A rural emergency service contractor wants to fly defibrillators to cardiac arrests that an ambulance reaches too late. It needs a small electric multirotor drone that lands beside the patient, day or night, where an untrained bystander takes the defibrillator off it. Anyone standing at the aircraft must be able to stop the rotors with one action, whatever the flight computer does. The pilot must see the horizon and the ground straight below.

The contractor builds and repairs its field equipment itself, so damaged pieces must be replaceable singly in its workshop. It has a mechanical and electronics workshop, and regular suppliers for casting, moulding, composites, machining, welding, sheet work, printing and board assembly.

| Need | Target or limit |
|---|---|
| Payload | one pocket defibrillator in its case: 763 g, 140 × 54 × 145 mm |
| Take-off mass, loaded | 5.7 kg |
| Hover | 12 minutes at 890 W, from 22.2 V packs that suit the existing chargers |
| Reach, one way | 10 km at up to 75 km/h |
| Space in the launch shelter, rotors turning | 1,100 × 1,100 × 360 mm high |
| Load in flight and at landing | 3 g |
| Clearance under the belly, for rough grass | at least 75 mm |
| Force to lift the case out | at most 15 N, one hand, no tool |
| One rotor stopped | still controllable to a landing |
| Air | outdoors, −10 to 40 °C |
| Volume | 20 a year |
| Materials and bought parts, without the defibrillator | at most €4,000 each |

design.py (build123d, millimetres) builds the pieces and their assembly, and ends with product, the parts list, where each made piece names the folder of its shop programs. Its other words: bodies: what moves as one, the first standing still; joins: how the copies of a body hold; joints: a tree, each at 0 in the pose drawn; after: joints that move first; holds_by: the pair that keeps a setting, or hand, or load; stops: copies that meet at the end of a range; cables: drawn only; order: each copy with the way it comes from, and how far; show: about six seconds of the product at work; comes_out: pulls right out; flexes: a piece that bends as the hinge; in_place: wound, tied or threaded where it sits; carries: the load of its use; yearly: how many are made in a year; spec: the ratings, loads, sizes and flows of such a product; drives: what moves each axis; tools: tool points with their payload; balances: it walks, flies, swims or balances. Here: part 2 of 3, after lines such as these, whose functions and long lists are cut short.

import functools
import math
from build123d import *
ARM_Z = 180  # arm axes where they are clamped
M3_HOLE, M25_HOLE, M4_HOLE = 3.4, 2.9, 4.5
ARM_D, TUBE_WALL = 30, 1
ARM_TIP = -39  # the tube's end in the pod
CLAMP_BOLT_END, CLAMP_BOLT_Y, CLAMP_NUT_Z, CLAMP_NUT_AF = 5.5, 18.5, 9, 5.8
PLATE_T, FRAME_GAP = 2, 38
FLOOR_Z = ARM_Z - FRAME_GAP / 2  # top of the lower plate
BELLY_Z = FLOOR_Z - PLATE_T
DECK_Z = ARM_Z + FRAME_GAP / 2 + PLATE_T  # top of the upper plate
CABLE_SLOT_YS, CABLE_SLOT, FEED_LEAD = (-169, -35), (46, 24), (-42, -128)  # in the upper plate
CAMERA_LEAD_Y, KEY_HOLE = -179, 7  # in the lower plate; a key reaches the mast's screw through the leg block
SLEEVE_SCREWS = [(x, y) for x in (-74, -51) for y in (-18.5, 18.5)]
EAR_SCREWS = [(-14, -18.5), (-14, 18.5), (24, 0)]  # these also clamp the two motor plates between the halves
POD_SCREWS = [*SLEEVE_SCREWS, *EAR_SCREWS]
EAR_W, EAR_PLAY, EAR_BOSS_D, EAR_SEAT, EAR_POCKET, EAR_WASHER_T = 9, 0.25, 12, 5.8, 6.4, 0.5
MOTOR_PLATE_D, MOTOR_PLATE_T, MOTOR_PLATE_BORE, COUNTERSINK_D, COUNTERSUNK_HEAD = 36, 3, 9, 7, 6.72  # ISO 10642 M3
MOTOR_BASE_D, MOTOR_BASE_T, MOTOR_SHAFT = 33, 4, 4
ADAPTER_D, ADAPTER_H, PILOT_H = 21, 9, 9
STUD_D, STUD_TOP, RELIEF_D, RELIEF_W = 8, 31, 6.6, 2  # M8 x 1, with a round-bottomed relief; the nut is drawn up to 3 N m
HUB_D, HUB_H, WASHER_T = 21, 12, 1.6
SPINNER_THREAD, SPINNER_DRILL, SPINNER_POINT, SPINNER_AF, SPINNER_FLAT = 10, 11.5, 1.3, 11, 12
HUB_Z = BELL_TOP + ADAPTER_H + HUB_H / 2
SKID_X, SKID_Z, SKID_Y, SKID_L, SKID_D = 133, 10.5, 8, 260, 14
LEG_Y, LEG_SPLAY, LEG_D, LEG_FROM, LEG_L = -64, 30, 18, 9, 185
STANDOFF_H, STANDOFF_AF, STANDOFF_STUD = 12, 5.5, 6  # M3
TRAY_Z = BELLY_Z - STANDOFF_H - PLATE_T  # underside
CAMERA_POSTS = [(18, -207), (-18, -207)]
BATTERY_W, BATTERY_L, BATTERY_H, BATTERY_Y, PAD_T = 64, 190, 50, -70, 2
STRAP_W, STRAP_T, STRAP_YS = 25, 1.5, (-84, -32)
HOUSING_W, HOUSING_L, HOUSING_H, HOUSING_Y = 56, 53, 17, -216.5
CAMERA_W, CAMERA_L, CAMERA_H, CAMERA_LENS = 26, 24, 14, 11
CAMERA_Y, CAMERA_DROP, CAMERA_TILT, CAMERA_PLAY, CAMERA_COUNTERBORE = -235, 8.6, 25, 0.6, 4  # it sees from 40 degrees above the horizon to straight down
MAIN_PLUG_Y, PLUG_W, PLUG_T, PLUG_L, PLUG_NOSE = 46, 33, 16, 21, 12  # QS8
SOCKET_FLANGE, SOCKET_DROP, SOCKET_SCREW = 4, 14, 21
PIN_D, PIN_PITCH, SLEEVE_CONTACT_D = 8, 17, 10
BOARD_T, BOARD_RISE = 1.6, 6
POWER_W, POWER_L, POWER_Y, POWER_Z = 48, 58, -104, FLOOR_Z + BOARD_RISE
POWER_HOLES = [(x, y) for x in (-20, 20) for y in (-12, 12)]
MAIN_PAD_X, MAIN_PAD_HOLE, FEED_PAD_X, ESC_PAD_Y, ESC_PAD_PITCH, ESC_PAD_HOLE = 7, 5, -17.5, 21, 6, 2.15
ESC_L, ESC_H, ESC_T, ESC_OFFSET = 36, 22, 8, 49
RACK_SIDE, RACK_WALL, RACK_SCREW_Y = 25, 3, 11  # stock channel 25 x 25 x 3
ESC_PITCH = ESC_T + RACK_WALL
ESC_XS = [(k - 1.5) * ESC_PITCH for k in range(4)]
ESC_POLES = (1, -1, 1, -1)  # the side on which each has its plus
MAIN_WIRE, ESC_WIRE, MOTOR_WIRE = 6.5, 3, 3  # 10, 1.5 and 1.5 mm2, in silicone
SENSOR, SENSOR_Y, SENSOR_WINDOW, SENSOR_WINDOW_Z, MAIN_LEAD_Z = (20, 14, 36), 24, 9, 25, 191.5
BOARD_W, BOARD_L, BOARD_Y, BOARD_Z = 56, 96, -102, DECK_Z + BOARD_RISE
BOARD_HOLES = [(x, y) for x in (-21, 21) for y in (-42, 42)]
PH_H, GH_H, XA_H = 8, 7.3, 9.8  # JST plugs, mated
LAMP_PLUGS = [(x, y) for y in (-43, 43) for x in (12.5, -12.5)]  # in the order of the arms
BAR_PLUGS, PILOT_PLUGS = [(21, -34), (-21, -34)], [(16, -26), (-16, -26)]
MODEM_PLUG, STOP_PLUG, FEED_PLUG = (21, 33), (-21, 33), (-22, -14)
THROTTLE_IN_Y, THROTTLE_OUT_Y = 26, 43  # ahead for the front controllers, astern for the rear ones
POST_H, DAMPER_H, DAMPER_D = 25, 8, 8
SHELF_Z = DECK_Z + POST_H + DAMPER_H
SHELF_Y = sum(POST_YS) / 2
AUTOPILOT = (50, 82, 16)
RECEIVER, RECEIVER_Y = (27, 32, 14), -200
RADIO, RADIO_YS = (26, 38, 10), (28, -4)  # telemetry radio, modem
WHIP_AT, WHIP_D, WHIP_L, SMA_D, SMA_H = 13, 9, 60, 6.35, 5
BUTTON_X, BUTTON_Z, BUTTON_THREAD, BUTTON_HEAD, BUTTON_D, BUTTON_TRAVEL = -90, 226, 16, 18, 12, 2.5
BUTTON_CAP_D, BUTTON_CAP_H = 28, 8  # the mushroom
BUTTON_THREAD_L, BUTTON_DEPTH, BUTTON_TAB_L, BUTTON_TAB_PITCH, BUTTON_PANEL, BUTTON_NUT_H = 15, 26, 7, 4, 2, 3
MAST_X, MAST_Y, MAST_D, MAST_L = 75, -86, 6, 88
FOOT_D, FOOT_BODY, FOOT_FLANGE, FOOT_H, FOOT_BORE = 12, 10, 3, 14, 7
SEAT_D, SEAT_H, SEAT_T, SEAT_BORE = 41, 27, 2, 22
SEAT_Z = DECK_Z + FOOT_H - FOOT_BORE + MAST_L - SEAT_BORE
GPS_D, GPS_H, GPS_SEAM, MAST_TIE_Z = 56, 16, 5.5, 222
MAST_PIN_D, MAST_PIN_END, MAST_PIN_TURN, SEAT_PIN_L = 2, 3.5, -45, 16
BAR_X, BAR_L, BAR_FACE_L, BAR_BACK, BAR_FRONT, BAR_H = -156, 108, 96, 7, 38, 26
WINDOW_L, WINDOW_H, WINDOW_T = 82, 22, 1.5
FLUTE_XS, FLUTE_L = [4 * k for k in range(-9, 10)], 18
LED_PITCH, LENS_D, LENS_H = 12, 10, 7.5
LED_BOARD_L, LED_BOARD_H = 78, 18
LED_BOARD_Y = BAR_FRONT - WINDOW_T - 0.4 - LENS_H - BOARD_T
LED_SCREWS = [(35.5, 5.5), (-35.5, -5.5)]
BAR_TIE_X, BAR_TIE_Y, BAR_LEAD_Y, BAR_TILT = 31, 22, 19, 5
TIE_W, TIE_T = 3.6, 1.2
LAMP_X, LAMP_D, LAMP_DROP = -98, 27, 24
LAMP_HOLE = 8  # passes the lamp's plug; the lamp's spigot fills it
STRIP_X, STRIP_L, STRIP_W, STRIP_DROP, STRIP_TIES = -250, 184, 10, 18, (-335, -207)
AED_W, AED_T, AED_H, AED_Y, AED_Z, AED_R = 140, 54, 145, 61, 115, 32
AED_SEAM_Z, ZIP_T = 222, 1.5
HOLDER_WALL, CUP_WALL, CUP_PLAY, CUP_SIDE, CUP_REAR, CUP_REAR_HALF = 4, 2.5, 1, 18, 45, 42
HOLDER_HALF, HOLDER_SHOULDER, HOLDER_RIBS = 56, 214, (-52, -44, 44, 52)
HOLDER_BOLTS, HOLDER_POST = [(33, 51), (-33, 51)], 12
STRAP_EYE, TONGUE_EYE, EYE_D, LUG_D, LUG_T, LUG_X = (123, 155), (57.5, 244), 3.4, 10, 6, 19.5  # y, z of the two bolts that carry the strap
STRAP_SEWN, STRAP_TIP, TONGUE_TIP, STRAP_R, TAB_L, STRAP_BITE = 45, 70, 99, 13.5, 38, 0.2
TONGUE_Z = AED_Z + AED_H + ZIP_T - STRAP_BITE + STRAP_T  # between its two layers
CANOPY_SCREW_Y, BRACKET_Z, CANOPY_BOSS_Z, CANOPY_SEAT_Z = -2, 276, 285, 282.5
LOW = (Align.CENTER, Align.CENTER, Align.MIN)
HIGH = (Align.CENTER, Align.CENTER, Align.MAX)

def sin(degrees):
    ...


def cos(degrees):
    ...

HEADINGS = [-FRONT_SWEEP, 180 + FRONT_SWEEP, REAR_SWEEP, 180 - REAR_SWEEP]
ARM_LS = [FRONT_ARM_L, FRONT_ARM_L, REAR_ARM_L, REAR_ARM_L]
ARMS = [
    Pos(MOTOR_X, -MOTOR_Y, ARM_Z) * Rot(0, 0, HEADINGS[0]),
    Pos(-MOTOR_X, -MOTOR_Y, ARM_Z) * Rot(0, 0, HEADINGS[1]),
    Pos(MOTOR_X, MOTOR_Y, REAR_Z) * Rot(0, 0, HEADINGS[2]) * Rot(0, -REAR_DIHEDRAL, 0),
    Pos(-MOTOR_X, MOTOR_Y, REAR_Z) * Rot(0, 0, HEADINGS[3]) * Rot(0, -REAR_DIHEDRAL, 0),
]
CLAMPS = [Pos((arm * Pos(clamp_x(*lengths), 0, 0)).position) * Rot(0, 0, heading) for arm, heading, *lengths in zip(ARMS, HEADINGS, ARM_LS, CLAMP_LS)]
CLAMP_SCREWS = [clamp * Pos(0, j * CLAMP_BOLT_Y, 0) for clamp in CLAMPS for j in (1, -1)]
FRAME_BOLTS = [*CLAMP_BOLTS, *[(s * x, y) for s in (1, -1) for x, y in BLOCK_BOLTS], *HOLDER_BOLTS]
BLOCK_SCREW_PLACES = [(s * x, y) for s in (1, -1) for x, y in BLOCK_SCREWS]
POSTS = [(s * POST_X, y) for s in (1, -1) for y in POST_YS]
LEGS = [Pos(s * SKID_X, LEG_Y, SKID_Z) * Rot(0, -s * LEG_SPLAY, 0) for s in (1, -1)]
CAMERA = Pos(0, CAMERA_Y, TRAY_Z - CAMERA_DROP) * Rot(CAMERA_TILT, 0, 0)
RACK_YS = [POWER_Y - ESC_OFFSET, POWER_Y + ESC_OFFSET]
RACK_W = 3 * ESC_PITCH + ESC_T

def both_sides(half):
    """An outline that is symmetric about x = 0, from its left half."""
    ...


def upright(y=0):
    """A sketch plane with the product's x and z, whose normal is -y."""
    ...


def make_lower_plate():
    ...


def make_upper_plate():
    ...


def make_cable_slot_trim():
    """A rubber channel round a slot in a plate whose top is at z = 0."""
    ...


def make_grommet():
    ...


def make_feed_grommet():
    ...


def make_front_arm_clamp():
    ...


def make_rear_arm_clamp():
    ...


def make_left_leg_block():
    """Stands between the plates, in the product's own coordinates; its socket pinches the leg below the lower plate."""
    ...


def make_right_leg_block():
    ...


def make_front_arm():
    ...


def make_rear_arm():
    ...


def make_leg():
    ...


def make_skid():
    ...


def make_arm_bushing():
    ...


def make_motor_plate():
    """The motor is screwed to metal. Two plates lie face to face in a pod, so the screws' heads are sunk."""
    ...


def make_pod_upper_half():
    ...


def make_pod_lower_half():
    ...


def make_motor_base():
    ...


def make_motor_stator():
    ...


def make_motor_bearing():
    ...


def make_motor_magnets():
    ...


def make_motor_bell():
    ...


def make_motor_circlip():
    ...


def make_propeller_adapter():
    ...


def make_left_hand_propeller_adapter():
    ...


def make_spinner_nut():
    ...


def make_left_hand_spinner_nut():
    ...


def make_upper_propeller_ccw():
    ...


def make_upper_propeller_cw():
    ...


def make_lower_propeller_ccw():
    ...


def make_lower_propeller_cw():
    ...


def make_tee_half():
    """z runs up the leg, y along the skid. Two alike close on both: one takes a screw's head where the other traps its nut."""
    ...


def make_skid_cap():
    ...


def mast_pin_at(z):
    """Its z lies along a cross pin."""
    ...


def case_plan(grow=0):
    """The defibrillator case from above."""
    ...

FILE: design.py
def make_defibrillator():
    """A pocket AED in its padded case, in the product's own coordinates."""
    with BuildPart() as case:
        with BuildSketch(upright(AED_Y + AED_T)) as face:
            with Locations((0, AED_Z)):
                Rectangle(AED_W, AED_H, align=(Align.CENTER, Align.MIN))
            fillet(face.vertices().group_by(Axis.Y)[-1], AED_R)
            fillet(face.vertices().group_by(Axis.Y)[0], 12)
        extrude(amount=AED_T)
        fillet([e for f in case.faces().filter_by(Axis.Y) for e in f.edges()], 10)
        with BuildSketch(Plane.XY.offset(AED_SEAM_Z)):
            add(case_plan(1))
            add(case_plan(-0.8), mode=Mode.SUBTRACT)
        extrude(amount=-1.2, mode=Mode.SUBTRACT)  # the stitched seam of its lower panel
        with BuildSketch(upright(AED_Y + AED_T * 0.7)) as zip_band:
            with Locations((0, AED_SEAM_Z)):
                Rectangle(AED_W + 2 * ZIP_T, AED_Z + AED_H + ZIP_T - AED_SEAM_Z, align=(Align.CENTER, Align.MIN))
            fillet(zip_band.vertices().group_by(Axis.Y)[-1], AED_R + ZIP_T)
        extrude(amount=AED_T * 0.4)  # the zip's binding round the top
    return case.part


def make_defibrillator_holder():
    """Wall, cup and the canopy's strut, on two posts between the plates; in the product's own coordinates."""
    back, bottom, rear = AED_Y - HOLDER_WALL, AED_Z - HOLDER_WALL, AED_Y + AED_T + 2 * CUP_PLAY
    neck, notch, ear = TONGUE_EYE[1] - 16, TONGUE_EYE[1] - LUG_D / 2, BUTTON_HEAD / 2 + 4
    lugs = [Plane.YZ.offset(s * (LUG_X - LUG_T / 2)) for s in (1, -1)]
    with BuildPart() as holder:
        with BuildSketch(Plane.XY.offset(bottom)):
            with Locations((0, CUP_PLAY)):
                add(case_plan(CUP_PLAY + CUP_WALL))
        extrude(amount=HOLDER_WALL + CUP_SIDE)
        with BuildSketch(upright(rear + CUP_WALL)):
            Polygon(*both_sides([(HOLDER_HALF, AED_Z), (HOLDER_HALF, AED_Z + CUP_SIDE), (CUP_REAR_HALF, AED_Z + CUP_REAR)]), align=None)
        extrude(amount=CUP_WALL)  # the high rear wall keeps the case upright while the strap is open
        with BuildSketch(*lugs):
            with Locations(STRAP_EYE, TONGUE_EYE):
                Circle(LUG_D / 2)
            Polygon((rear + 1, STRAP_EYE[1] - 22), (STRAP_EYE[0] + LUG_D / 2, STRAP_EYE[1]), (rear + 1, STRAP_EYE[1]), align=None)
            Polygon((TONGUE_EYE[0] - LUG_D / 2, TONGUE_EYE[1]), (back, neck), (AED_Y, neck), (AED_Y, TONGUE_EYE[1]), align=None)
        extrude(amount=LUG_T / 2, both=True)
        with BuildSketch(upright(AED_Y)):
            Polygon(*both_sides([(HOLDER_HALF, bottom), (HOLDER_HALF, HOLDER_SHOULDER), (LUG_X, neck), (LUG_X, notch)]), align=None)
            Polygon((-LUG_X, neck), (BUTTON_X, BUTTON_Z + ear), (BUTTON_X, BUTTON_Z - ear), (-HOLDER_HALF, DECK_Z), align=None)
            with Locations((BUTTON_X, BUTTON_Z)):
                Circle(ear)  # the stop button faces whoever comes for the case
                Circle(BUTTON_THREAD / 2 + 0.2, mode=Mode.SUBTRACT)
        extrude(amount=HOLDER_WALL)
        with BuildSketch(*[Plane.YZ.offset(x) for x in HOLDER_RIBS]):
            Polygon((AED_Y, bottom), (AED_Y, HOLDER_SHOULDER - 2), (back - 4, HOLDER_SHOULDER - 2), (back - 4, AED_Z + 15), (back, bottom), align=None)
        extrude(amount=CUP_WALL / 2, both=True)
        with BuildSketch(Plane.XY.offset(AED_Z)):
            with Locations((0, CUP_PLAY)):
                add(case_plan(CUP_PLAY))
        extrude(amount=AED_H, mode=Mode.SUBTRACT)
        with Locations(*[Plane.YZ.shift_origin((0, y, z)) for y, z in (STRAP_EYE, TONGUE_EYE)]):
            Cylinder(M3_HOLE / 2, 3 * LUG_X, mode=Mode.SUBTRACT)
        with BuildSketch(Plane.XY.offset(bottom)):
            with Locations((-32, AED_Y + AED_T / 2), (32, AED_Y + AED_T / 2)):
                RectangleRounded(48, 34, 6)  # light, and lets the rain out
        extrude(amount=HOLDER_WALL, mode=Mode.SUBTRACT)
        with BuildSketch(Plane.XY.offset(FLOOR_Z)):
            with Locations(*HOLDER_BOLTS):
                Rectangle(HOLDER_POST, HOLDER_POST)
                Circle(M3_HOLE / 2, mode=Mode.SUBTRACT)
        extrude(amount=FRAME_GAP)
        chamfer(holder.edges().group_by(Axis.Y)[0].filter_by(Axis.X), 1)  # the posts' lead-in
        with BuildSketch(Plane.YZ):
            Polygon((back + 1, DECK_Z + 1), (back + 1, notch - 1), (back - 11, notch - 1), (CANOPY_SCREW_Y + 14, BRACKET_Z), (CANOPY_SCREW_Y, BRACKET_Z), (CANOPY_SCREW_Y, BRACKET_Z - 10),
                    (back - 29, neck), (back - 13, HOLDER_SHOULDER + 2), (back - 5, DECK_Z + 1), align=None)
        extrude(amount=3, both=True)
        with Locations((0, CANOPY_SCREW_Y, BRACKET_Z)):
            Cylinder(5.5, 12, align=HIGH)
            Cylinder(2.5, 6, align=HIGH, mode=Mode.SUBTRACT)  # M4 heat-set insert
            Cylinder(2.2, 12, align=HIGH, mode=Mode.SUBTRACT)
    return holder.part


def webbing(eye, *runs):
    """A strap with a sewn eye, in the product's own coordinates. A run is its thickness and the corners of its middle line."""
    with BuildPart() as strap:
        with BuildSketch(Plane.YZ):
            for thick, *corners in runs:
                with BuildLine():
                    FilletPolyline(*corners, radius=STRAP_R) if len(corners) > 2 else Line(*corners)
                    offset(amount=thick / 2)
                make_face()
            with Locations(eye):
                Circle(EYE_D / 2 + STRAP_T)
                Circle(EYE_D / 2, mode=Mode.SUBTRACT)
        extrude(amount=STRAP_W / 2, both=True)
    return strap.part


def make_defibrillator_strap():
    """Goes over the case and laps on the tongue with hook and loop, 60 N in shear. Its turned-back tab peels it open at 5 N, and the case then lifts out freely."""
    behind, over, knee = AED_Y + AED_T + STRAP_T / 2 - STRAP_BITE, TONGUE_Z + 1.5 * STRAP_T - STRAP_BITE, STRAP_EYE[1] + STRAP_SEWN
    return webbing(STRAP_EYE, (STRAP_T, STRAP_EYE, (behind, knee), (behind, over), (STRAP_TIP, over)),
                   (2 * STRAP_T, STRAP_EYE, (behind + STRAP_T, knee - 2)),  # the end comes back round the bolt, and is box-stitched to itself
                   (STRAP_T, (STRAP_TIP, over + STRAP_T / 2), (STRAP_TIP + TAB_L, over + 5)))


def make_strap_tongue():
    """Doubled round its bolt and sewn flat, hooks upward."""
    return webbing(TONGUE_EYE, (2 * STRAP_T, TONGUE_EYE, (TONGUE_EYE[0], TONGUE_Z), (TONGUE_TIP, TONGUE_Z)))


# ---------------------------------------------------------------- Lamps and ties


def make_light_bar_housing():
    ribs = [-BAR_L / 2 + 6, -BAR_TIE_X, 0, BAR_TIE_X, BAR_L / 2 - 6]
    with BuildPart() as housing:
        with BuildSketch(Plane.YZ):
            Polygon((BAR_BACK, -ARM_D / 2), (BAR_TIE_Y + 3, -ARM_D / 2), (BAR_FRONT, -BAR_H / 2), (BAR_FRONT, BAR_H / 2), (BAR_TIE_Y + 3, ARM_D / 2), (BAR_BACK, ARM_D / 2), align=None)
        extrude(amount=BAR_L / 2, both=True)
        with BuildSketch():
            Polygon(*both_sides([(BAR_L / 2, BAR_BACK - 1), (BAR_L / 2, BAR_TIE_Y + 3), (BAR_FACE_L / 2, BAR_FRONT)]), align=None)
        extrude(amount=ARM_D, both=True, mode=Mode.INTERSECT)
        fillet([e for e in housing.edges() if e.center().Y > BAR_TIE_Y + 4], 1.6)
        Cylinder(ARM_D / 2, 2 * BAR_L, rotation=(0, 90, 0), mode=Mode.SUBTRACT)
        for a, b in zip(ribs, ribs[1:]):  # hollow between the saddles
            with Locations(((a + b) / 2, (LED_BOARD_Y - 2) / 2, 0)):
                Box(b - a - 7, LED_BOARD_Y - 2, ARM_D - 5, mode=Mode.SUBTRACT)
        with BuildSketch(upright(LED_BOARD_Y)):
            with Locations(*LED_SCREWS):
                Circle(2.8)  # bosses for the board's screws
        extrude(amount=10)
        with BuildSketch(upright(BAR_FRONT)):
            RectangleRounded(WINDOW_L + 0.4, WINDOW_H + 0.4, 3.2)
        extrude(amount=WINDOW_T, mode=Mode.SUBTRACT)
        with BuildSketch(upright(BAR_FRONT)):
            RectangleRounded(LED_BOARD_L + 1, LED_BOARD_H + 1, 2)
        extrude(amount=BAR_FRONT - LED_BOARD_Y, mode=Mode.SUBTRACT)
        with BuildSketch(upright(LED_BOARD_Y)):
            with Locations(*LED_SCREWS):
                Circle(0.85)
        extrude(amount=9, mode=Mode.SUBTRACT)
        with Locations((0, BAR_LEAD_Y + 4, 0)):
            Box(20, 10, 16, mode=Mode.SUBTRACT)  # behind the board's wire pads
        with Locations((0, BAR_LEAD_Y, 0)):
            Cylinder(2, 2 * BAR_L, rotation=(0, 90, 0), mode=Mode.SUBTRACT)
        with Locations((-BAR_TIE_X, BAR_TIE_Y + 1.1, 0), (BAR_TIE_X, BAR_TIE_Y + 1.1, 0)):
            Box(TIE_W + 1, TIE_T + 1, 2 * ARM_D, mode=Mode.SUBTRACT)
    return housing.part


def make_light_board():
    with BuildPart() as board:
        with BuildSketch():
            RectangleRounded(LED_BOARD_L, LED_BOARD_H, 2)
            with Locations(*[(-x, y) for x, y in LED_SCREWS]):
                Circle(1.2, mode=Mode.SUBTRACT)
        extrude(amount=BOARD_T)
    return board.part


def make_light_lens():
    with BuildPart() as lens:
        with BuildSketch(Plane.XZ):
            Polygon((2.7, 0), (3.4, 0), (LENS_D / 2, LENS_H - 1.5), (LENS_D / 2, LENS_H), (2, LENS_H), (1.6, LENS_H - 2), (0, LENS_H - 1.5), (0, 3), (2.7, 3), align=None)
        revolve(axis=Axis.Z)
    return lens.part


def make_light_window():
    with BuildPart() as window:
        with BuildSketch():
            RectangleRounded(WINDOW_L, WINDOW_H, 3)
        extrude(amount=WINDOW_T)
        with Locations(*[(x, 0, WINDOW_T) for x in FLUTE_XS]):
            Box(0.2, FLUTE_L, 0.3, align=HIGH, mode=Mode.SUBTRACT)  # flutes spread the beams
    return window.part


def loop_round_arm(half_width, drop):
    """What a tie encloses: the arm, and something flat below it."""
    r = ARM_D / 2
    turn = math.degrees(math.atan2(-drop, half_width) + math.acos(r / math.hypot(half_width, drop)))
    with BuildSketch() as inside:
        with BuildLine():
            Polyline((-r * cos(turn), r * sin(turn)), (-half_width, -drop), (half_width, -drop), (r * cos(turn), r * sin(turn)))
            ThreePointArc((r * cos(turn), r * sin(turn)), (0, r), (-r * cos(turn), r * sin(turn)))
        make_face()
    return inside.sketch


def cable_tie(inside, head, turn=0, width=TIE_W, thick=TIE_T):
    """A tie drawn tight round a section in the yz plane, its head outside at the given place."""
    with BuildPart() as tie:
        with BuildSketch(Plane.YZ):
            add(inside)
            offset(amount=thick)
            add(inside, mode=Mode.SUBTRACT)
        extrude(amount=width / 2, both=True)
        with Locations(Pos(0, *head) * Rot(turn, 0, 0)):
            Box(1.7 * width, 1.8 * width, 1.3 * width, align=HIGH)
    return tie.part


def make_light_bar_tie():
    with BuildSketch() as inside:
        Circle(ARM_D / 2)
        Rectangle(BAR_TIE_Y, ARM_D, align=(Align.MIN, Align.CENTER))
    return cable_tie(inside.sketch, (BAR_TIE_Y + 1, -ARM_D / 2 - 0.2))


def make_lamp_tie():
    return cable_tie(loop_round_arm(7, ARM_D / 2 + 2), (-ARM_D / 2 - 0.2, 0), -90)


def make_strip_tie():
    return cable_tie(loop_round_arm(STRIP_W / 2, STRIP_DROP), (0, -STRIP_DROP - 0.2))


def make_controller_tie():
    with BuildSketch() as inside:
        Rectangle(RACK_W, PLATE_T + RACK_WALL + ESC_H, align=(Align.CENTER, Align.MIN))
    return cable_tie(inside.sketch, (RACK_W / 2 - 6, -0.2))


def make_mast_tie():
    with BuildSketch() as inside:
        with Locations((2, 0)):
            SlotOverall(MAST_D + 4, MAST_D)
    return cable_tie(inside.sketch, (1, -MAST_D / 2 - 0.2), width=2.5, thick=1)


def make_position_lamp():
    with BuildPart() as lamp:
        with Locations((0, 0, -LAMP_DROP)):
            Cylinder(LAMP_D / 2, LAMP_DROP - ARM_D / 2 - 0.3, align=LOW)
        fillet(lamp.edges().group_by(Axis.Z)[0], 7)
        with Locations((0, 0, -ARM_D / 2 - 1)):
            Box(20, 13, 3, align=LOW)  # saddle
        Cylinder(ARM_D / 2, 2 * LAMP_D, rotation=(0, 90, 0), mode=Mode.SUBTRACT)
        with BuildSketch(Plane.YZ):
            add(loop_round_arm(7, ARM_D / 2 + 2))
            offset(amount=TIE_T + 0.6)
            add(loop_round_arm(7, ARM_D / 2 + 2), mode=Mode.SUBTRACT)
        extrude(amount=TIE_W / 2 + 0.5, both=True, mode=Mode.SUBTRACT)  # the tie's tunnel
        with Locations((0, 0, -ARM_D / 2 - 1)):
            Cylinder(LAMP_HOLE / 2 - 0.1, TUBE_WALL + 1.5, align=LOW)  # the spigot leads its wires into the arm
    return lamp.part


def make_light_strip():
    with BuildPart() as strip:
        with BuildSketch(Plane.XY.offset(-STRIP_DROP)):
            RectangleRounded(STRIP_L, STRIP_W, 4)
        extrude(amount=5)
        Cylinder(ARM_D / 2, 2 * STRIP_L, rotation=(0, 90, 0), mode=Mode.SUBTRACT)
    return strip.part


# ---------------------------------------------------------------- Power and avionics


def make_battery():
    with BuildPart() as pack:
        Box(BATTERY_W, BATTERY_L, BATTERY_H, align=HIGH)
        fillet(pack.edges(), 2)
    return pack.part


def make_battery_pad():
    with BuildPart() as pad:
        with BuildSketch():
            RectangleRounded(BATTERY_W - 10, BATTERY_L - 20, 5)
        extrude(amount=PAD_T)
    return pad.part


def make_battery_strap():
    height = BATTERY_H + PAD_T + PLATE_T
    with BuildPart() as strap:
        with BuildSketch(upright()):
            with Locations((0, PLATE_T - height / 2)):
                RectangleRounded(BATTERY_W + 2 * STRAP_T, height + 2 * STRAP_T, 2 + STRAP_T)
                RectangleRounded(BATTERY_W, height, 2, mode=Mode.SUBTRACT)
            with Locations((BATTERY_W / 2 + STRAP_T, -32)):
                Rectangle(STRAP_T, 30, align=(Align.MIN, Align.CENTER))  # the hook-and-loop end
        extrude(amount=STRAP_W / 2, both=True)
    return strap.part


def plug_section(inset=0):
    with BuildSketch() as section:
        Rectangle(PLUG_W - 2 * inset, PLUG_T - 2 * inset)
        chamfer(section.vertices().group_by(Axis.X)[0], 3 - 0.6 * inset)  # keyed
        fillet(section.vertices().group_by(Axis.X)[-1], 2 - inset)
    return section.sketch


def make_battery_socket():
    with BuildPart() as socket:
        with BuildSketch():
            RectangleRounded(2 * SOCKET_SCREW + 8, PLUG_T, 3)
            with GridLocations(2 * SOCKET_SCREW, 1, 2, 1):
                Circle(1.5, mode=Mode.SUBTRACT)
        extrude(amount=SOCKET_FLANGE)
        extrude(plug_section(), amount=-SOCKET_DROP)
        with BuildSketch(Plane.XY.offset(-SOCKET_DROP)):
            add(plug_section(1))
        extrude(amount=PLUG_NOSE, mode=Mode.SUBTRACT)
        with GridLocations(PIN_PITCH, 1, 2, 1):
            Cylinder(PIN_D / 2, 2 * SOCKET_DROP, mode=Mode.SUBTRACT)
    return socket.part


def make_socket_pin():
    with BuildPart() as pin:
        Cylinder(PIN_D / 2, SOCKET_FLANGE + SOCKET_DROP - 2, align=HIGH)
        chamfer(pin.edges().group_by(Axis.Z)[0], 0.6)
    return pin.part


def make_battery_plug():
    with BuildPart() as plug:
        extrude(plug_section(0.97), amount=PLUG_NOSE)
        extrude(plug_section(), amount=-PLUG_L)
        with GridLocations(PIN_PITCH, 1, 2, 1):
            Cylinder(SLEEVE_CONTACT_D / 2, 2 * PLUG_L, mode=Mode.SUBTRACT)
    return plug.part


def make_plug_contact():
    with BuildPart() as contact:
        Cylinder(SLEEVE_CONTACT_D / 2, PLUG_NOSE + PLUG_L, align=HIGH)
        Cylinder(PIN_D / 2 - 0.02, PLUG_NOSE - 1, align=HIGH, mode=Mode.SUBTRACT)
    return contact.part


def make_camera_housing():
    camera = Pos(0, -HOUSING_Y, -TRAY_Z) * CAMERA
    with BuildPart() as housing:
        Box(HOUSING_W, HOUSING_L, HOUSING_H, align=HIGH)
        split(bisect_by=Plane((0, -HOUSING_L / 2, 0), z_dir=(0, cos(CAMERA_TILT), sin(CAMERA_TILT))))
        fillet([e for e in housing.edges() if -HOUSING_H + 1 < e.center().Z < -1], 6)
        fillet(housing.edges().group_by(Axis.Z)[0], 1.5)
        with Locations(camera * Pos(0, 0, -CAMERA_H / 2)):
            Box(CAMERA_W + CAMERA_PLAY, 2 * CAMERA_L, 2 * CAMERA_H, align=(Align.CENTER, Align.MIN, Align.MIN), mode=Mode.SUBTRACT)
        with Locations(camera * Rot(90, 0, 0)):
            Cylinder(CAMERA_LENS / 2 + 0.3, CAMERA_L, mode=Mode.SUBTRACT)
        with Locations(*[(x, y - HOUSING_Y, -HOUSING_H) for x, y in CAMERA_POSTS]):
            Cylinder(M3_HOLE / 2, HOUSING_H, align=LOW, mode=Mode.SUBTRACT)
            Cylinder(3.1, CAMERA_COUNTERBORE, align=LOW, mode=Mode.SUBTRACT)
        with BuildSketch():
            with Locations((0, CAMERA_POSTS[0][1] - HOUSING_Y)):
                with GridLocations(41, 20, 2, 2):
                    RectangleRounded(9, 9, 3)
        extrude(amount=2.5 - HOUSING_H, mode=Mode.SUBTRACT)
    return housing.part


def make_camera():
    with BuildPart() as camera:
        Box(CAMERA_W, CAMERA_L, CAMERA_H, align=(Align.CENTER, Align.MIN, Align.CENTER))
        with Locations(upright()):
            Cylinder(CAMERA_LENS / 2, 5, align=LOW)
    return camera.part


def make_controller_rack():
    """A length of channel, back at y = 0: a controller's heat plate lies on each face of its legs, and its back passes their heat to the lower plate."""
    with BuildPart() as rack:
        with BuildSketch():
            Rectangle(RACK_SIDE, RACK_SIDE, align=(Align.CENTER, Align.MIN))
            with Locations((0, RACK_WALL)):
                Rectangle(RACK_SIDE - 2 * RACK_WALL, RACK_SIDE, align=(Align.CENTER, Align.MIN), mode=Mode.SUBTRACT)
        extrude(amount=ESC_L / 2, both=True)
        with Locations(*[Plane.XZ.shift_origin((0, 0, s * RACK_SCREW_Y)) for s in (1, -1)]):
            Cylinder(1.5, 2 * RACK_WALL, mode=Mode.SUBTRACT)  # M3
    return rack.part


def make_speed_controller():
    with BuildPart() as controller:
        Box(ESC_T, ESC_L, ESC_H, align=LOW)
        fillet(controller.edges().filter_by(Axis.Y), 1.5)
    return controller.part


def make_power_board():
    with BuildPart() as board:
        with BuildSketch():
            RectangleRounded(POWER_W, POWER_L, 2)
            with Locations(*POWER_HOLES):
                Circle(1.6, mode=Mode.SUBTRACT)
            with GridLocations(2 * MAIN_PAD_X, 1, 2, 1):
                Circle(MAIN_PAD_HOLE / 2, mode=Mode.SUBTRACT)  # for 10 mm2 wire
            with GridLocations(ESC_PITCH, 2 * ESC_PAD_Y, 4, 2):
                with GridLocations(ESC_PAD_PITCH, 1, 2, 1):
                    Circle(ESC_PAD_HOLE / 2, mode=Mode.SUBTRACT)
        extrude(amount=BOARD_T)
    return board.part


def make_supply_board():
    with BuildPart() as board:
        with BuildSketch():
            RectangleRounded(BOARD_W, BOARD_L, 4)
            with Locations(*BOARD_HOLES):
                Circle(1.6, mode=Mode.SUBTRACT)
        extrude(amount=BOARD_T)
    return board.part


def signal_plug(width, depth, high):
    """A header with its keyed plug in it."""
    with BuildPart() as plug:
        Box(width, depth, high - 2, align=LOW)
        Box(width - 0.7, depth - 0.9, high, align=LOW)
    return plug.part


def ph_plug(ways):
    return signal_plug(2 * ways + 1.9, 4.5, PH_H)


def gh_plug(ways):
    return signal_plug(1.25 * ways + 3.25, 4.25, GH_H)


def make_feed_plug():
    return signal_plug(10, 6.4, XA_H)


def cased_unit(size, socket_w):
    """An electronic unit in its case, with a row of sockets in each end."""
    with BuildPart() as unit:
        Box(*size, align=LOW)
        fillet(unit.edges().filter_by(Axis.Z), 2)
        chamfer(unit.edges().group_by(Axis.Z)[-1], 0.8)
        with Locations((0, size[1] / 2, size[2] / 2), (0, -size[1] / 2, size[2] / 2)):
            Box(socket_w, 4, size[2] - 5, mode=Mode.SUBTRACT)
    return unit.part


def make_autopilot():
    with BuildPart() as autopilot:
        add(cased_unit(AUTOPILOT, 44))
        with Locations((AUTOPILOT[0] / 2, 0, AUTOPILOT[2] / 2), (-AUTOPILOT[0] / 2, 0, AUTOPILOT[2] / 2)):
            Box(4, 48, 6, mode=Mode.SUBTRACT)  # JST GH sockets
    return autopilot.part


def make_receiver():
    return cased_unit(RECEIVER, 20)


def make_radio():
    with BuildPart() as radio:
        add(cased_unit(RADIO, 20))
        with Locations((0, WHIP_AT, RADIO[2])):
            Cylinder(SMA_D / 2, SMA_H, align=LOW)  # SMA socket
    return radio.part


def make_whip_aerial():
    with BuildPart() as whip:
        Cone(WHIP_D / 2, WHIP_D / 2 - 1, WHIP_L, align=LOW)
        fillet(whip.edges().group_by(Axis.Z)[-1], 2)
        Cylinder(SMA_D / 2, SMA_H + 1, align=LOW, mode=Mode.SUBTRACT)
    return whip.part


def make_current_sensor():
    with BuildPart() as sensor:
        Box(*SENSOR, align=LOW)
        fillet(sensor.edges().filter_by(Axis.Z), 1.5)
        with Locations(Plane.XZ.shift_origin((0, 0, SENSOR_WINDOW_Z))):
            Cylinder(SENSOR_WINDOW / 2, 2 * SENSOR[1], mode=Mode.SUBTRACT)  # the plus lead passes through, unbroken
    return sensor.part


def make_stop_button_body():
    with BuildPart() as body:
        Cylinder(BUTTON_HEAD / 2, 2, align=LOW)
        chamfer(body.edges().sort_by(Axis.Z)[-1], 0.8)
        Cylinder(BUTTON_THREAD / 2, BUTTON_THREAD_L, align=HIGH)
        Cylinder(BUTTON_THREAD / 2 - 1, BUTTON_DEPTH, align=HIGH)  # switch block
        with Locations((0, 0, -BUTTON_DEPTH)):
            with GridLocations(BUTTON_TAB_PITCH, 1, 3, 1):
                Box(0.5, 2.8, BUTTON_TAB_L, align=HIGH)
        with Locations((0, 0, -0.6 - BUTTON_TRAVEL)):
            Cylinder(BUTTON_D / 2 + 0.1, 9, align=LOW, mode=Mode.SUBTRACT)
    return body.part


def make_stop_button():
    with BuildPart() as button:
        with Locations((0, 0, 2.5 + BUTTON_TRAVEL)):
            Cylinder(BUTTON_CAP_D / 2, BUTTON_CAP_H, align=LOW)
        fillet(button.edges().sort_by(Axis.Z)[-1], 2)
        with Locations((0, 0, -0.5)):
            Cylinder(BUTTON_D / 2, 4 + BUTTON_TRAVEL, align=LOW)
    return button.part


def make_button_nut():
    with BuildPart() as piece:
        with BuildSketch(Plane.XY.offset(-BUTTON_PANEL)):
            RegularPolygon(BUTTON_HEAD / 2, 6, major_radius=False)
            Circle(BUTTON_THREAD / 2 + 0.04, mode=Mode.SUBTRACT)
        extrude(amount=-BUTTON_NUT_H)
    return piece.part


def make_damper():
    with BuildPart() as damper:
        Cylinder(DAMPER_D / 2, DAMPER_H, align=LOW)
        Cylinder(1.5, 6, align=HIGH)
        with Locations((0, 0, DAMPER_H)):
            Cylinder(1.5, 4, align=HIGH, mode=Mode.SUBTRACT)
    return damper.part


# ---------------------------------------------------------------- Fasteners


def screw(d, length, head, high, key, button=False):
    with BuildPart() as piece:
        if button:
            with BuildSketch(Plane.XZ):
                with BuildLine():
                    Polyline((0.4 * head / 2, high), (0, high), (0, 0), (head / 2, 0), (head / 2, 0.15 * high))
                    RadiusArc((head / 2, 0.15 * high), (0.4 * head / 2, high), -0.55 * head)
                make_face()
            revolve(axis=Axis.Z)
        else:
            Cylinder(head / 2, high, align=LOW)
            chamfer(piece.edges().group_by(Axis.Z)[-1], 0.08 * d)
        Cylinder(d / 2, length, align=HIGH)
        chamfer(piece.edges().group_by(Axis.Z)[0], 0.12 * d)
        with BuildSketch(Plane.XY.offset(high)):
            RegularPolygon(key / 2, 6, major_radius=False)
        extrude(amount=-0.55 * high, mode=Mode.SUBTRACT)
    return piece.part


def countersunk_screw(d, length, head, key):
    with BuildPart() as piece:
        with BuildSketch(Plane.XZ):
            Polygon((0, 0), (0, -length), (0.4 * d, -length), (d / 2, 0.1 * d - length), (d / 2, (d - head) / 2), (head / 2, 0), align=None)
        revolve(axis=Axis.Z)
        with BuildSketch():
            RegularPolygon(key / 2, 6, major_radius=False)
        extrude(amount=-1.3, mode=Mode.SUBTRACT)
    return piece.part


def spring_pin(d, length):
    """ISO 8752, as it sits in its hole, from z = 0 downward."""
    wall = d / 5
    with BuildPart() as pin:
        Cylinder(d / 2, length, align=HIGH)
        chamfer(pin.edges().filter_by(GeomType.CIRCLE), wall / 2)
        Cylinder(d / 2 - wall, length, align=HIGH, mode=Mode.SUBTRACT)
        with Locations((0, -d / 2)):
            Box(0.12 * d, d, length, align=HIGH, mode=Mode.SUBTRACT)
    return pin.part


def tapping_screw(d, length, head, high):
    with BuildPart() as piece:
        with BuildSketch(Plane.XZ):
            Polygon((0, high), (0, -length), (0.2, -length), (d / 2, 0.8 * d - length), (d / 2, 0), (head / 2, 0), (head / 2, 0.6 * high), (head / 3, high), align=None)
        revolve(axis=Axis.Z)
        with Locations((0, 0, high)):
            with PolarLocations(0, 2, 0, 180):
                Box(0.55 * head, 0.5, high, mode=Mode.SUBTRACT)
    return piece.part


def nut(d, af, high, collar=0):
    with BuildPart() as piece:
        with BuildSketch():
            RegularPolygon(af / 2, 6, major_radius=False)
        extrude(amount=high)
        if collar:
            with Locations((0, 0, high)):
                Cone(af / 2 - 0.15, af / 2 - 0.55, collar, align=LOW)
        Cylinder(d / 2, 2 * (high + collar), mode=Mode.SUBTRACT)
    return piece.part


def ring(bore, d, high):
    with BuildPart() as piece:
        Cylinder(d / 2, high, align=LOW)
        Cylinder(bore / 2, high, align=LOW, mode=Mode.SUBTRACT)
    return piece.part


def make_canopy_insert():
    with BuildPart() as insert:
        Cylinder(2.5, 6, align=HIGH)
        Cylinder(2, 6, align=HIGH, mode=Mode.SUBTRACT)
    return insert.part


def standoff(length, depth):
    """Male-female hexagon standoff M3: the stud points down from z = 0."""
    with BuildPart() as piece:
        Cylinder(0.59 * STANDOFF_AF, length, align=LOW)
        chamfer(piece.edges().filter_by(GeomType.CIRCLE), 0.08 * STANDOFF_AF)
        with BuildSketch():
            RegularPolygon(STANDOFF_AF / 2, 6, major_radius=False, rotation=30)
        extrude(amount=length, mode=Mode.INTERSECT)
        with Locations((0, 0, length)):
            Cylinder(1.5, depth, align=HIGH, mode=Mode.SUBTRACT)
        Cylinder(1.17, 0.75, align=HIGH)  # undercut
        with Locations((0, 0, -0.75)):
            Cylinder(1.5, STANDOFF_STUD - 0.75, align=HIGH)
        chamfer(piece.edges().group_by(Axis.Z)[0], 0.3)
    return piece.part


# ---------------------------------------------------------------- Places
OVER = Rot(180, 0, 0)
# Rotors 1 to 4 are the upper ones, 5 to 8 the lower, in the order of the arms; sense 1 is anticlockwise from above.
ROTOR_NAMES = [f"{arm} {level} rotor" for level in ("upper", "lower") for arm in ("front left", "front right", "rear left", "rear right")]
SENSES = [-1, 1, 1, -1, 1, -1, -1, 1]
LEFT_HAND, RIGHT_HAND = (0, 3, 4, 7), (1, 2, 5, 6)  # a rotor that turns clockwise as seen from its nut has a left-hand thread, which its drag tightens
BLADE_HEADINGS = [-75, -22, -31, 70, 42, -60, -3, 110]
HALVES = [*ARMS, *[arm * OVER for arm in ARMS]]
MOTORS = [half * Pos(0, 0, MOTOR_PLATE_T) for half in HALVES]
PROPS = [ARMS[k % 4] * Pos(0, 0, HUB_Z if k < 4 else -HUB_Z) * Rot(0, 0, BLADE_HEADINGS[k] - HEADINGS[k % 4]) for k in range(8)]
TUBES = [arm * Location(Plane((ARM_TIP, 0, 0), x_dir=(0, 0, 1), z_dir=(-1, 0, 0))) for arm in ARMS]
BARS = [arm * Pos(BAR_X, 0, 0) * Rot(0, 0, turn) * Rot(BAR_TILT, 0, 0) for arm, turn in zip(ARMS, (180, 0))]
FORWARD = Rot(0, 0, 180) * Rot(90, 0, 0)  # z toward a light bar's front

TEES = [leg * Rot(0, 0, turn) for leg in LEGS for turn in (0, 180)]
SKIDS = [leg * Location(Plane((0, SKID_Y - SKID_L / 2 - LEG_Y, 0), x_dir=(1, 0, 0), z_dir=(0, 1, 0))) for leg in LEGS]
POWER, BOARD = Pos(0, POWER_Y, POWER_Z), Pos(0, BOARD_Y, BOARD_Z)
BOARD_POSTS = [board * Pos(x, y, 0) for board, holes in ((POWER, POWER_HOLES), (BOARD, BOARD_HOLES)) for x, y in holes]
ESC_Z = FLOOR_Z + RACK_WALL
PILOT_Z = SHELF_Z + PLATE_T
SOCKET, PLUG = Pos(0, MAIN_PLUG_Y, FLOOR_Z), Pos(0, MAIN_PLUG_Y, FLOOR_Z - SOCKET_DROP)
RADIOS = [Pos(0, y, DECK_Z) * Rot(0, 0, turn) for y, turn in zip(RADIO_YS, (-90, 90))]
BUTTON = Pos(BUTTON_X, AED_Y, BUTTON_Z) * Rot(-90, 0, 0)
FOOT, SEAT = Pos(MAST_X, MAST_Y, DECK_Z), Pos(MAST_X, MAST_Y, SEAT_Z)
MAST_PINS = [FOOT * mast_pin_at(FOOT_H - FOOT_BORE + MAST_PIN_END), SEAT * mast_pin_at(SEAT_BORE - MAST_PIN_END)]
STRAP_BOLTS = [Pos(0, y, z) * Rot(0, 90, 0) for y, z in (STRAP_EYE, TONGUE_EYE)]
FROM_BELOW = 8  # the front clamps' bolts, whose nuts lie under the canopy
BOLT_ENDS = [(Pos(x, y, DECK_Z), Pos(x, y, BELLY_Z) * OVER)[::-1 if k < FROM_BELOW else 1] for k, (x, y) in enumerate(FRAME_BOLTS)]  # head, nut


# ---------------------------------------------------------------- Wiring


def spot(frame, x, y, z):
    return (frame * Pos(x, y, z)).position


def lead(d, colour, *corners):
    """A cable along straight runs, bent to a little over three diameters at each corner."""
    points = [Vector(c) for c in corners]
    ways = [(b - a).normalized() for a, b in zip(points, points[1:])]
    stops = [(points[0], ways[0])]
    for corner, before, after in zip(points[1:], ways, ways[1:]):
        reach = max(3.15 * d * math.tan(math.radians(before.get_angle(after)) / 2), d)
        stops += [(corner - before * reach, before), (corner + after * reach, after)]
    stops.append((points[-1], ways[-1]))
    return {"d": d, "finish": colour + " rubber", "through": [["frame", [round(v, 2) for v in p], [round(v, 3) for v in way]] for p, way in stops]}


def twin_lead(heading, *corners):
    """Two cores that run side by side, apart along the given heading."""
    apart = Vector(cos(heading), sin(heading)) * 0.7
    return [lead(1, "black", *[Vector(c) + apart * s for c in corners]) for s in (1, -1)]


def past_root(k, y, z, x):
    """Where a wire that runs at y, z in arm k reaches the product's x."""
    a, b = spot(ARMS[k], 0, y, z), spot(ARMS[k], -1, y, z)
    return a + (b - a) * ((x - a.X) / (b.X - a.X))


def plug_top(at, high):
    return spot(BOARD, *at, BOARD_T + high)


def level(point, z):
    return Vector(*tuple(point)[:2], z)


def into(plug, z):
    """The last two corners of a lead that comes down into a plug from the height z."""
    return level(plug, z), plug


LOW_RUN, HIGH_RUN, PILOT_RUN = BOARD_Z + 14.5, BOARD_Z + 20, PILOT_Z + AUTOPILOT[2] / 2  # heights at which leads cross the deck


def arm_wiring(k):
    """Everything that runs between arm k and the centre frame."""
    arm, root, side, end = ARMS[k], ARM_TIP - ARM_LS[k], (1, -1)[k % 2], (-1, 1)[k // 2]
    rack_y, outward = RACK_YS[k // 2], -side * end  # outward: the arm's own y that faces the middle of the aircraft's side
    cables = []
    for half, column, pole_side in ((1, ESC_XS[3], ESC_POLES[3]), (-1, ESC_XS[2], ESC_POLES[2])):
        x, lead_z = side * column, half * (MOTOR_PLATE_T + MOTOR_BASE_T / 2)
        for phase, colour in zip((-1, 0, 1), ("red", "black", "yellow")):
            y, z, across = 4 * half * outward, 5 * phase - 1, -outward * phase * (MOTOR_WIRE + 0.2)
            corner = past_root(k, y, z, x)
            cables.append(lead(MOTOR_WIRE, colour, spot(arm, 0.4 - MOTOR_BASE_D / 2, across, lead_z), spot(arm, ARM_TIP - 12, across, lead_z), spot(arm, LAMP_X, 1.3 * across, 4 * half + 1),
                               spot(arm, root + 40, y, z), corner, (x, rack_y + end * ESC_L / 2, corner.Z)))
        for pole, colour in ((side * pole_side, "red"), (-side * pole_side, "black")):
            pad = spot(POWER, x + pole * ESC_PAD_PITCH / 2, end * ESC_PAD_Y, BOARD_T)
            cables.append(lead(ESC_WIRE, colour, (x + pole * 2.2, rack_y - end * ESC_L / 2, pad.Z + 10), *into(pad, pad.Z + 10)))
        top = Vector(x + side * 3 * min(half, 0), rack_y + end * (ESC_L / 2 - 4), ESC_Z + ESC_H)
        cables.append(lead(1.6, "white", top, level(top, LOW_RUN), *into(plug_top((side * (2.5 + 1.25 * half), end * THROTTLE_OUT_Y), GH_H), LOW_RUN)))
    rise = (side * ESC_PITCH, -176) if end < 0 else (side * RACK_W / 2, -33)
    low = past_root(k, 0, -11, rise[0])
    across_arm = HEADINGS[k] + side * (55 if end < 0 else -70)
    cables += twin_lead(across_arm, spot(arm, LAMP_X, 0, TUBE_WALL + 0.5 - ARM_D / 2), spot(arm, LAMP_X, 0, -7.5), spot(arm, LAMP_X - 20, 0, -10), spot(arm, root, 0, -11), low, level(rise, low.Z),
                        level(rise, HIGH_RUN), *into(plug_top(LAMP_PLUGS[k], PH_H), HIGH_RUN))
    if end < 0:
        inside = [spot(BARS[k], x, y, 0) for x, y in ((0, LED_BOARD_Y), (0, BAR_LEAD_Y), (side * (BAR_L / 2 + 7), BAR_LEAD_Y))]
        cables.append(lead(2.4, "black", *inside, *[spot(arm, x, -side * y, z) for x, y, z in ((-231, 14, 14), (-241, 6, 25), (-262, 3, 25))], (side * 28, -168, HIGH_RUN - 2), *into(plug_top(BAR_PLUGS[k], PH_H), HIGH_RUN - 2)))
    else:
        cables += twin_lead(HEADINGS[k] + 90, spot(arm, LAMP_X - LAMP_D / 2, 0, 1.3 - STRIP_DROP), spot(arm, STRIP_X + STRIP_L / 2, 0, 1.3 - STRIP_DROP))
    return cables


def main_wiring():
    """From the pack to the power board. The pack's leads lie in a loop on its right, long enough to pull the plug."""
    cables, pack_bottom = [], TRAY_Z - PAD_T - BATTERY_H
    for s, colour, low in ((1, "red", pack_bottom + 4.5), (-1, "black", pack_bottom + 12)):
        contact, pin, pad = spot(PLUG, s * PIN_PITCH / 2, 0, -PLUG_L), spot(SOCKET, s * PIN_PITCH / 2, 0, SOCKET_FLANGE), spot(POWER, s * MAIN_PAD_X, 0, BOARD_T)
        loop_x, loop_y, window_z = -BATTERY_W / 2 - 22, MAIN_PLUG_Y - 42, FLOOR_Z + SENSOR_WINDOW_Z
        cables.append(lead(MAIN_WIRE, colour, (-BATTERY_W / 2, loop_y, low), (loop_x, loop_y, low), (loop_x, MAIN_PLUG_Y, low), *into(contact, low)))
        cables.append(lead(MAIN_WIRE, colour, pin, level(pin, window_z), (pin.X, 10, window_z), (pin.X, -12, MAIN_LEAD_Z), *into(pad, MAIN_LEAD_Z)))
    feed = spot(POWER, FEED_PAD_X, 0, BOARD_T)
    return [*cables, lead(3, "grey", feed, level(feed, 188), (FEED_PAD_X, FEED_LEAD[1], 188), level(FEED_LEAD, 188), level(FEED_LEAD, HIGH_RUN + 1), *into(plug_top(FEED_PLUG, XA_H), HIGH_RUN + 1))]


def centre_wiring():
    front, rear, flank = SHELF_Y - AUTOPILOT[1] / 2 + 2, SHELF_Y + AUTOPILOT[1] / 2 - 2, AUTOPILOT[0] / 2 - 2
    radio_x, radio_z, (radio_y, modem_y), behind = RADIO[1] / 2 - 2, DECK_Z + RADIO[2] / 2, RADIO_YS, rear + 12
    ahead = [plug_top(at, GH_H) for at in (*PILOT_PLUGS, (0, -THROTTLE_IN_Y))]
    beside_mast, camera_run, tabs = MAST_D / 2 + 1.6, BELLY_Z - 8, -BUTTON_DEPTH - BUTTON_TAB_L
    mast = [(MAST_X + x, MAST_Y + y, z) for x, y, z in ((12, 20, SEAT_Z + SEAT_H), (14, 24, 286), (13, 21, 268), (8, 14, 250), (0, beside_mast, 230), (0, beside_mast, MAST_TIE_Z - 3), (-2, 12, DECK_Z + 3))]
    return [
        *[lead(2.4, "grey", plug, level(plug, PILOT_RUN), (plug.X, front, PILOT_RUN)) for plug in ahead],
        lead(2.4, "grey", (0, rear, PILOT_RUN), (0, behind, PILOT_RUN), (0, behind, HIGH_RUN), *into(plug_top((0, THROTTLE_IN_Y), GH_H), HIGH_RUN)),
        lead(1.6, "grey", (0.5, SENSOR_Y - SENSOR[1] / 2, MAIN_LEAD_Z), (0, -26, MAIN_LEAD_Z), (0, -26, DECK_Z + 4), (-8, -26, LOW_RUN - 4), (-8, -26, PILOT_RUN), (-8, rear, PILOT_RUN)),
        lead(3, "black", *mast, (38, -72, DECK_Z + 3), (38, -72, PILOT_RUN), (flank, -72, PILOT_RUN)),
        *[lead(1.2, colour, tab, tab + Vector(0, -9 - s, 0), (-34, tab.Y - 9 - s, tab.Z), (-25 - s, -40, tab.Z), *into(plug_top((STOP_PLUG[0] - 2 * s, STOP_PLUG[1]), PH_H), tab.Z))
          for s, colour, tab in ((1, "red", spot(BUTTON, -BUTTON_TAB_PITCH, -1, tabs)), (-1, "black", spot(BUTTON, 0, 1, tabs)))],
        lead(1.6, "grey", (0, RECEIVER_Y + RECEIVER[1] / 2 - 2, DECK_Z + 7), (0, -177, DECK_Z + 7), (0, -177, PILOT_RUN), (8, -140, PILOT_RUN), (8, front, PILOT_RUN)),
        *[lead(1.6, "grey", (radio_x, y, radio_z), (radio_x + 8, y, radio_z), (radio_x + 8, y, z), (x, behind, z), (x, rear, z)) for x, y, z in ((19, radio_y, PILOT_RUN + 2), (10, modem_y + 5, PILOT_RUN - 2))],
        *[lead(1.2, colour, (radio_x, modem_y - 5 + s, radio_z), (radio_x + 8 + s, modem_y - 5 + s, radio_z), (radio_x + 8 + s, modem_y - 5 + s, HIGH_RUN - 3), (radio_x + 8 + s, -40, HIGH_RUN - 3),
               *into(plug_top((MODEM_PLUG[0] + s, MODEM_PLUG[1]), PH_H), HIGH_RUN - 3)) for s, colour in ((-1, "red"), (1, "black"))],
        lead(2.4, "black", spot(CAMERA, 0, CAMERA_L, 0), (0, CAMERA_Y + 32, camera_run), (0, CAMERA_LEAD_Y, camera_run), (0, CAMERA_LEAD_Y, MAIN_LEAD_Z), (0, -30, MAIN_LEAD_Z), (0, -30, DECK_Z + 9),
             (-30, -30, DECK_Z + 9), (-30, modem_y, radio_z), (-radio_x, modem_y, radio_z)),
    ]


# ---------------------------------------------------------------- Parts list and order of assembly
PX, MX, PY, MY, PZ, MZ = (1, 0, 0), (-1, 0, 0), (0, 1, 0), (0, -1, 0), (0, 0, 1), (0, 0, -1)
YELLOW, BLACK = "#e2d50c paint", "#141414 paint"
MOTOR = "brushless outrunner motor 2814, 380 KV, shaft 4, 22.2 V 20 A 450 W, sensorless"
STOP_BUTTON = "mushroom push button 16 mm, latching, released by turning, changeover contact, 3 A"
PACK_SOCKET, PACK_PLUG = "QS8 panel connector, 8 mm pins, 110 A lasting, 180 A peak", "QS8-S anti-spark plug, 110 A lasting, 180 A peak"
MOTOR_SCREW, ADAPTER_SCREW, POST_BOLT, CAMERA_BOLT, BUTTON_SCREW, SHORT_SCREW, BOARD_SCREW, RACK_SCREW, SHELF_SCREW, STANDOFF_NUT = (
    f"{name}, thread lock" for name in ("Motor screw", "Adapter screw", "Post bolt", "Camera bolt", "Button screw", "Short button screw", "Board screw", "Rack screw", "Shelf screw", "Standoff nut"))
CANOPY_SCREW = "Canopy screw, nylon patch"
MOTOR_PARTS = ("Motor base", "Motor stator", "Motor bell", "Motor magnets", "Motor circlip")
PROPELLERS = ["Upper propeller CW-1", "Upper propeller CCW-1", "Upper propeller CCW-2", "Upper propeller CW-2", "Lower propeller CCW-1", "Lower propeller CW-1", "Lower propeller CW-2", "Lower propeller CCW-2"]
TUBE_NAMES = ["Front arm-1", "Front arm-2", "Rear arm-1", "Rear arm-2"]
HALF_NAMES = [f"Pod {level} half-{k}" for level in ("upper", "lower") for k in (1, 2, 3, 4)]
CLAMP_NAMES = [[f"{end} arm clamp-{k + level}" for end in ("Front", "Rear") for k in (1, 2)] for level in (0, 2)]
BLOCK_NAMES = ["Left leg block-1", "Right leg block-1"]
SUPPLY_PLUGS = [f"{plug}-{k + 1}" for plug, count in (("Lamp plug", 7), ("Stop plug", 1), ("Feed plug", 1), ("Autopilot plug", 2), ("Throttle plug", 2), ("Controller plug", 2)) for k in range(count)]


def names(piece, first, count=1):
    """Copies of a piece, counted from 0."""
    return [f"{piece}-{k + 1}" for k in range(first, first + count)]


def handed(piece, k):
    """Rotor k's copy of a piece that comes with a left or a right-hand thread."""
    return f"Left-hand {piece.lower()}-{LEFT_HAND.index(k) + 1}" if k in LEFT_HAND else f"{piece}-{RIGHT_HAND.index(k) + 1}"


def way(frame, direction):
    return [round(v, 4) for v in spot(frame, *direction) - frame.position]


def put(copies, direction, travel, frame=Pos()):
    return {"put": [copies] if isinstance(copies, str) else copies, "from": way(frame, direction), "travel": travel}


def thread(d, pitch, start, end, male=False):
    return {"male": male, "d": d, "pitch": pitch, "from": list(start), "to": list(end)}


STUD, TAPPED_NOSE = thread(STUD_D, 1, (0, 0, ADAPTER_H + PILOT_H + RELIEF_W), (0, 0, STUD_TOP), True), thread(STUD_D, 1, (0, 0, 0), (0, 0, SPINNER_THREAD))
SMA_SOCKET, SMA_PLUG = thread(SMA_D, 0.7, (0, WHIP_AT, RADIO[2]), (0, WHIP_AT, RADIO[2] + SMA_H), True), thread(SMA_D, 0.7, (0, 0, 0), (0, 0, SMA_H + 1))


def standoff_threads(length, depth):
    return [thread(3, 0.5, (0, 0, -0.75), (0, 0, -STANDOFF_STUD), True), thread(3, 0.5, (0, 0, length), (0, 0, length - depth))]


def made(name, material, finish, **more):
    return {name: {"folder": name.lower().replace(" ", "_").replace("-", "_"), "material": material, "finish": finish, **more}}


def bought(name, sold_as, material, finish, grams, **more):
    return {name: {"bought": sold_as, "material": material, "finish": finish, "grams": grams, **more}}


def arm_steps(k):
    """Each motor is screwed to its plate, and the halves close on plates and tube; a jig holds the shafts square to the root's holes while the screws are drawn up.
    The lamps' leads go through the open tube. Then the arm is clamped on the lower plate."""
    arm, count, sleeve, ears = ARMS[k], len(POD_SCREWS), len(SLEEVE_SCREWS), len(EAR_SCREWS)
    steps = []
    for m in (k, k + 4):
        motor = [f"{part}-{m + 1}" for part in MOTOR_PARTS] + names("Motor bearing", 2 * m, 2)
        steps.append({"group": f"motor {m + 1}", "steps": [{"put": names("Motor plate", m)}, put(motor, PZ, 15, HALVES[m]), put(names(MOTOR_SCREW, 4 * m, 4), MZ, 15, HALVES[m])]})
    steps += [{"put": [HALF_NAMES[k + 4]]}, put(f"@motor {k + 5}", PZ, 50, arm), put(TUBE_NAMES[k], PZ, 30, arm), put(f"@motor {k + 1}", PZ, 20, arm), put(HALF_NAMES[k], PZ, 50, arm),
              put(names("Shell nut", count * k, count), MZ, 25, arm), put(names("Shell washer", ears * k, ears), PZ, 25, arm),
              put([*names("Shell screw", sleeve * k, sleeve), *names("Ear screw", ears * k, ears)], PZ, 35, arm), put(names("Arm bushing", k), MX, 10, arm),
              put(names("Position lamp", k), MZ, 15, arm), {"put": names("Lamp tie", k), "in_place": "tied"}]
    if k > 1:
        steps += [put(names("Light strip", k - 2), MZ, 15, arm), {"put": names("Strip tie", 2 * k - 4, 2), "in_place": "tied"}]
    return [put(CLAMP_NAMES[0][k], PZ, 20), {"group": f"arm {k + 1}", "steps": steps}, put(f"@arm {k + 1}", PZ, 30), put(CLAMP_NAMES[1][k], PZ, 25),
            put(names("Clamp nut", 2 * k, 2), PZ, 15), put(names("Clamp screw", 2 * k, 2), MZ, 40)]


def gear_steps(k):
    leg, tee = LEGS[k], 2 * k
    skid = [{"put": names("Skid", k)}, put(names("Skid cap", tee), MY, 25), put(names("Skid cap", tee + 1), PY, 25), put(names("Tee half", tee), PX, 20, leg), put(names("Leg", k), MX, 25, leg), put(names("Tee half", tee + 1), MX, 20, leg)]
    for j in (0, 1):
        skid += [put(names("Shell nut", 4 * len(POD_SCREWS) + tee + j), PX, 15, TEES[tee + j])]
    for j in (0, 1):
        skid += [put(names("Shell screw", 4 * len(SLEEVE_SCREWS) + tee + j), PX, 25, TEES[tee + j])]
    return [{"group": f"gear {k + 1}", "steps": skid}, put(f"@gear {k + 1}", MZ, 60, leg), put(names("Leg bolt", k), MY, 35), put(names("Lock nut", len(FRAME_BOLTS) + k), PY, 12)]


def light_steps(k):
    bar = BARS[k]
    inside = [{"put": names("Light bar housing", k)}, put(names("Light board", k), PY, 20, bar), put(names("Light board screw", 2 * k, 2), PY, 25, bar), put(names("Light lens", 6 * k, 6), PY, 20, bar), put(names("Light window", k), PY, 10, bar)]
    return [{"group": f"light bar {k + 1}", "steps": inside}, put(f"@light bar {k + 1}", PY, 25, bar), {"put": names("Light bar tie", 2 * k, 2), "in_place": "tied"}]


def rotor_steps(k):
    half = HALVES[k]
    return [put(handed("Propeller adapter", k), PZ, 15, half), put(names(ADAPTER_SCREW, 3 * k, 3), PZ, 20, half), put(PROPELLERS[k], PZ, 35, half), put(names("Hub washer", k), PZ, 15, half), put(handed("Spinner nut", k), PZ, 15, half)]


if __name__ == "__main__":
    pod_upper, pod_lower, front_arm, rear_arm = make_pod_upper_half(), make_pod_lower_half(), make_front_arm(), make_rear_arm()
    front_clamp, rear_clamp, leg, skid, tee, cap = make_front_arm_clamp(), make_rear_arm_clamp(), make_leg(), make_skid(), make_tee_half(), make_skid_cap()
    base, stator, bearing, bell, magnets, circlip = make_motor_base(), make_motor_stator(), make_motor_bearing(), make_motor_bell(), make_motor_magnets(), make_motor_circlip()
    adapter, spinner, washer = make_propeller_adapter(), make_spinner_nut(), ring(8.4, 16, WASHER_T)
    left_adapter, left_spinner = make_left_hand_propeller_adapter(), make_left_hand_spinner_nut()
    upper_ccw, upper_cw, lower_ccw, lower_cw = make_upper_propeller_ccw(), make_upper_propeller_cw(), make_lower_propeller_ccw(), make_lower_propeller_cw()
    bar, light_board, lens, window, bar_tie = make_light_bar_housing(), make_light_board(), make_light_lens(), make_light_window(), make_light_bar_tie()
    lamp, lamp_tie, strip, strip_tie = make_position_lamp(), make_lamp_tie(), make_light_strip(), make_strip_tie()
    motor_plate, rack, controller, controller_tie, whip = make_motor_plate(), make_controller_rack(), make_speed_controller(), make_controller_tie(), make_whip_aerial()
    lamp_plug, throttle_plug, pilot_plug, controller_plug = ph_plug(2), gh_plug(5), gh_plug(6), gh_plug(8)
    strap, damper, post, tray_standoff, board_standoff = make_battery_strap(), make_damper(), ring(3, 6, POST_H), standoff(STANDOFF_H, 6), standoff(BOARD_RISE, 4.5)
    slot_trim, bushing, socket_pin, plug_contact = make_cable_slot_trim(), make_arm_bushing(), make_socket_pin(), make_plug_contact()
    m3 = {length: screw(3, length, 5.5, 3, 2.5) for length in (20, 30, 35, 45, 50)}
    m3_button = {length: screw(3, length, 5.7, 1.65, 2, True) for length in (5, 6, 8)}
    m25 = {length: screw(2.5, length, 4.5, 2.5, 2) for length in (8, 10, 16)}
    motor_screw, shell_washer, block_screw = countersunk_screw(3, 8, COUNTERSUNK_HEAD, 2), ring(2.7, 6, EAR_WASHER_T), tapping_screw(2.9, 9.5, 5.5, 2.4)
    lock_nut, m3_nut, m25_nut, board_screw = nut(3, 5.5, 2.4, 1.6), nut(3, 5.5, 2.4), nut(2.5, 5, 2, 0.75), tapping_screw(2.2, 9.5, 4.2, 1.8)
    assembly = Compound(children=[
        Pos(0, 0, BELLY_Z) * make_lower_plate(),  # Lower plate-1
        Pos(0, 0, DECK_Z - PLATE_T) * make_upper_plate(),  # Upper plate-1
        *[Pos(0, y, DECK_Z) * slot_trim for y in CABLE_SLOT_YS],  # Cable slot trim
        Pos(0, CAMERA_LEAD_Y, FLOOR_Z) * make_grommet(),  # Grommet-1
        Pos(*FEED_LEAD, DECK_Z) * make_feed_grommet(),  # Feed grommet-1
        Pos() * make_left_leg_block(),  # Left leg block-1
        Pos() * make_right_leg_block(),  # Right leg block-1
        *[Pos(x, y, BELLY_Z) * OVER * block_screw for x, y in BLOCK_SCREW_PLACES],  # Block screw
        *[c * Rot(0, turn, 0) * front_clamp for turn in (0, 180) for c in CLAMPS[:2]],  # Front arm clamp
        *[c * Rot(0, turn, 0) * rear_clamp for turn in (0, 180) for c in CLAMPS[2:]],  # Rear arm clamp
        *[at * Pos(0, 0, BELLY_Z - ARM_Z) * OVER * m3[35] for at in CLAMP_SCREWS],  # Clamp screw
        *[at * Pos(0, 0, CLAMP_NUT_Z) * lock_nut for at in CLAMP_SCREWS],  # Clamp nut
        *[side * m3[50] for side, _ in BOLT_ENDS],  # Frame bolt
        *[Pos(x, y, BELLY_Z) * OVER * m3[50] for x, y in POSTS],  # Post bolt, thread lock
        *[side * lock_nut for _, side in BOLT_ENDS],  # Lock nut
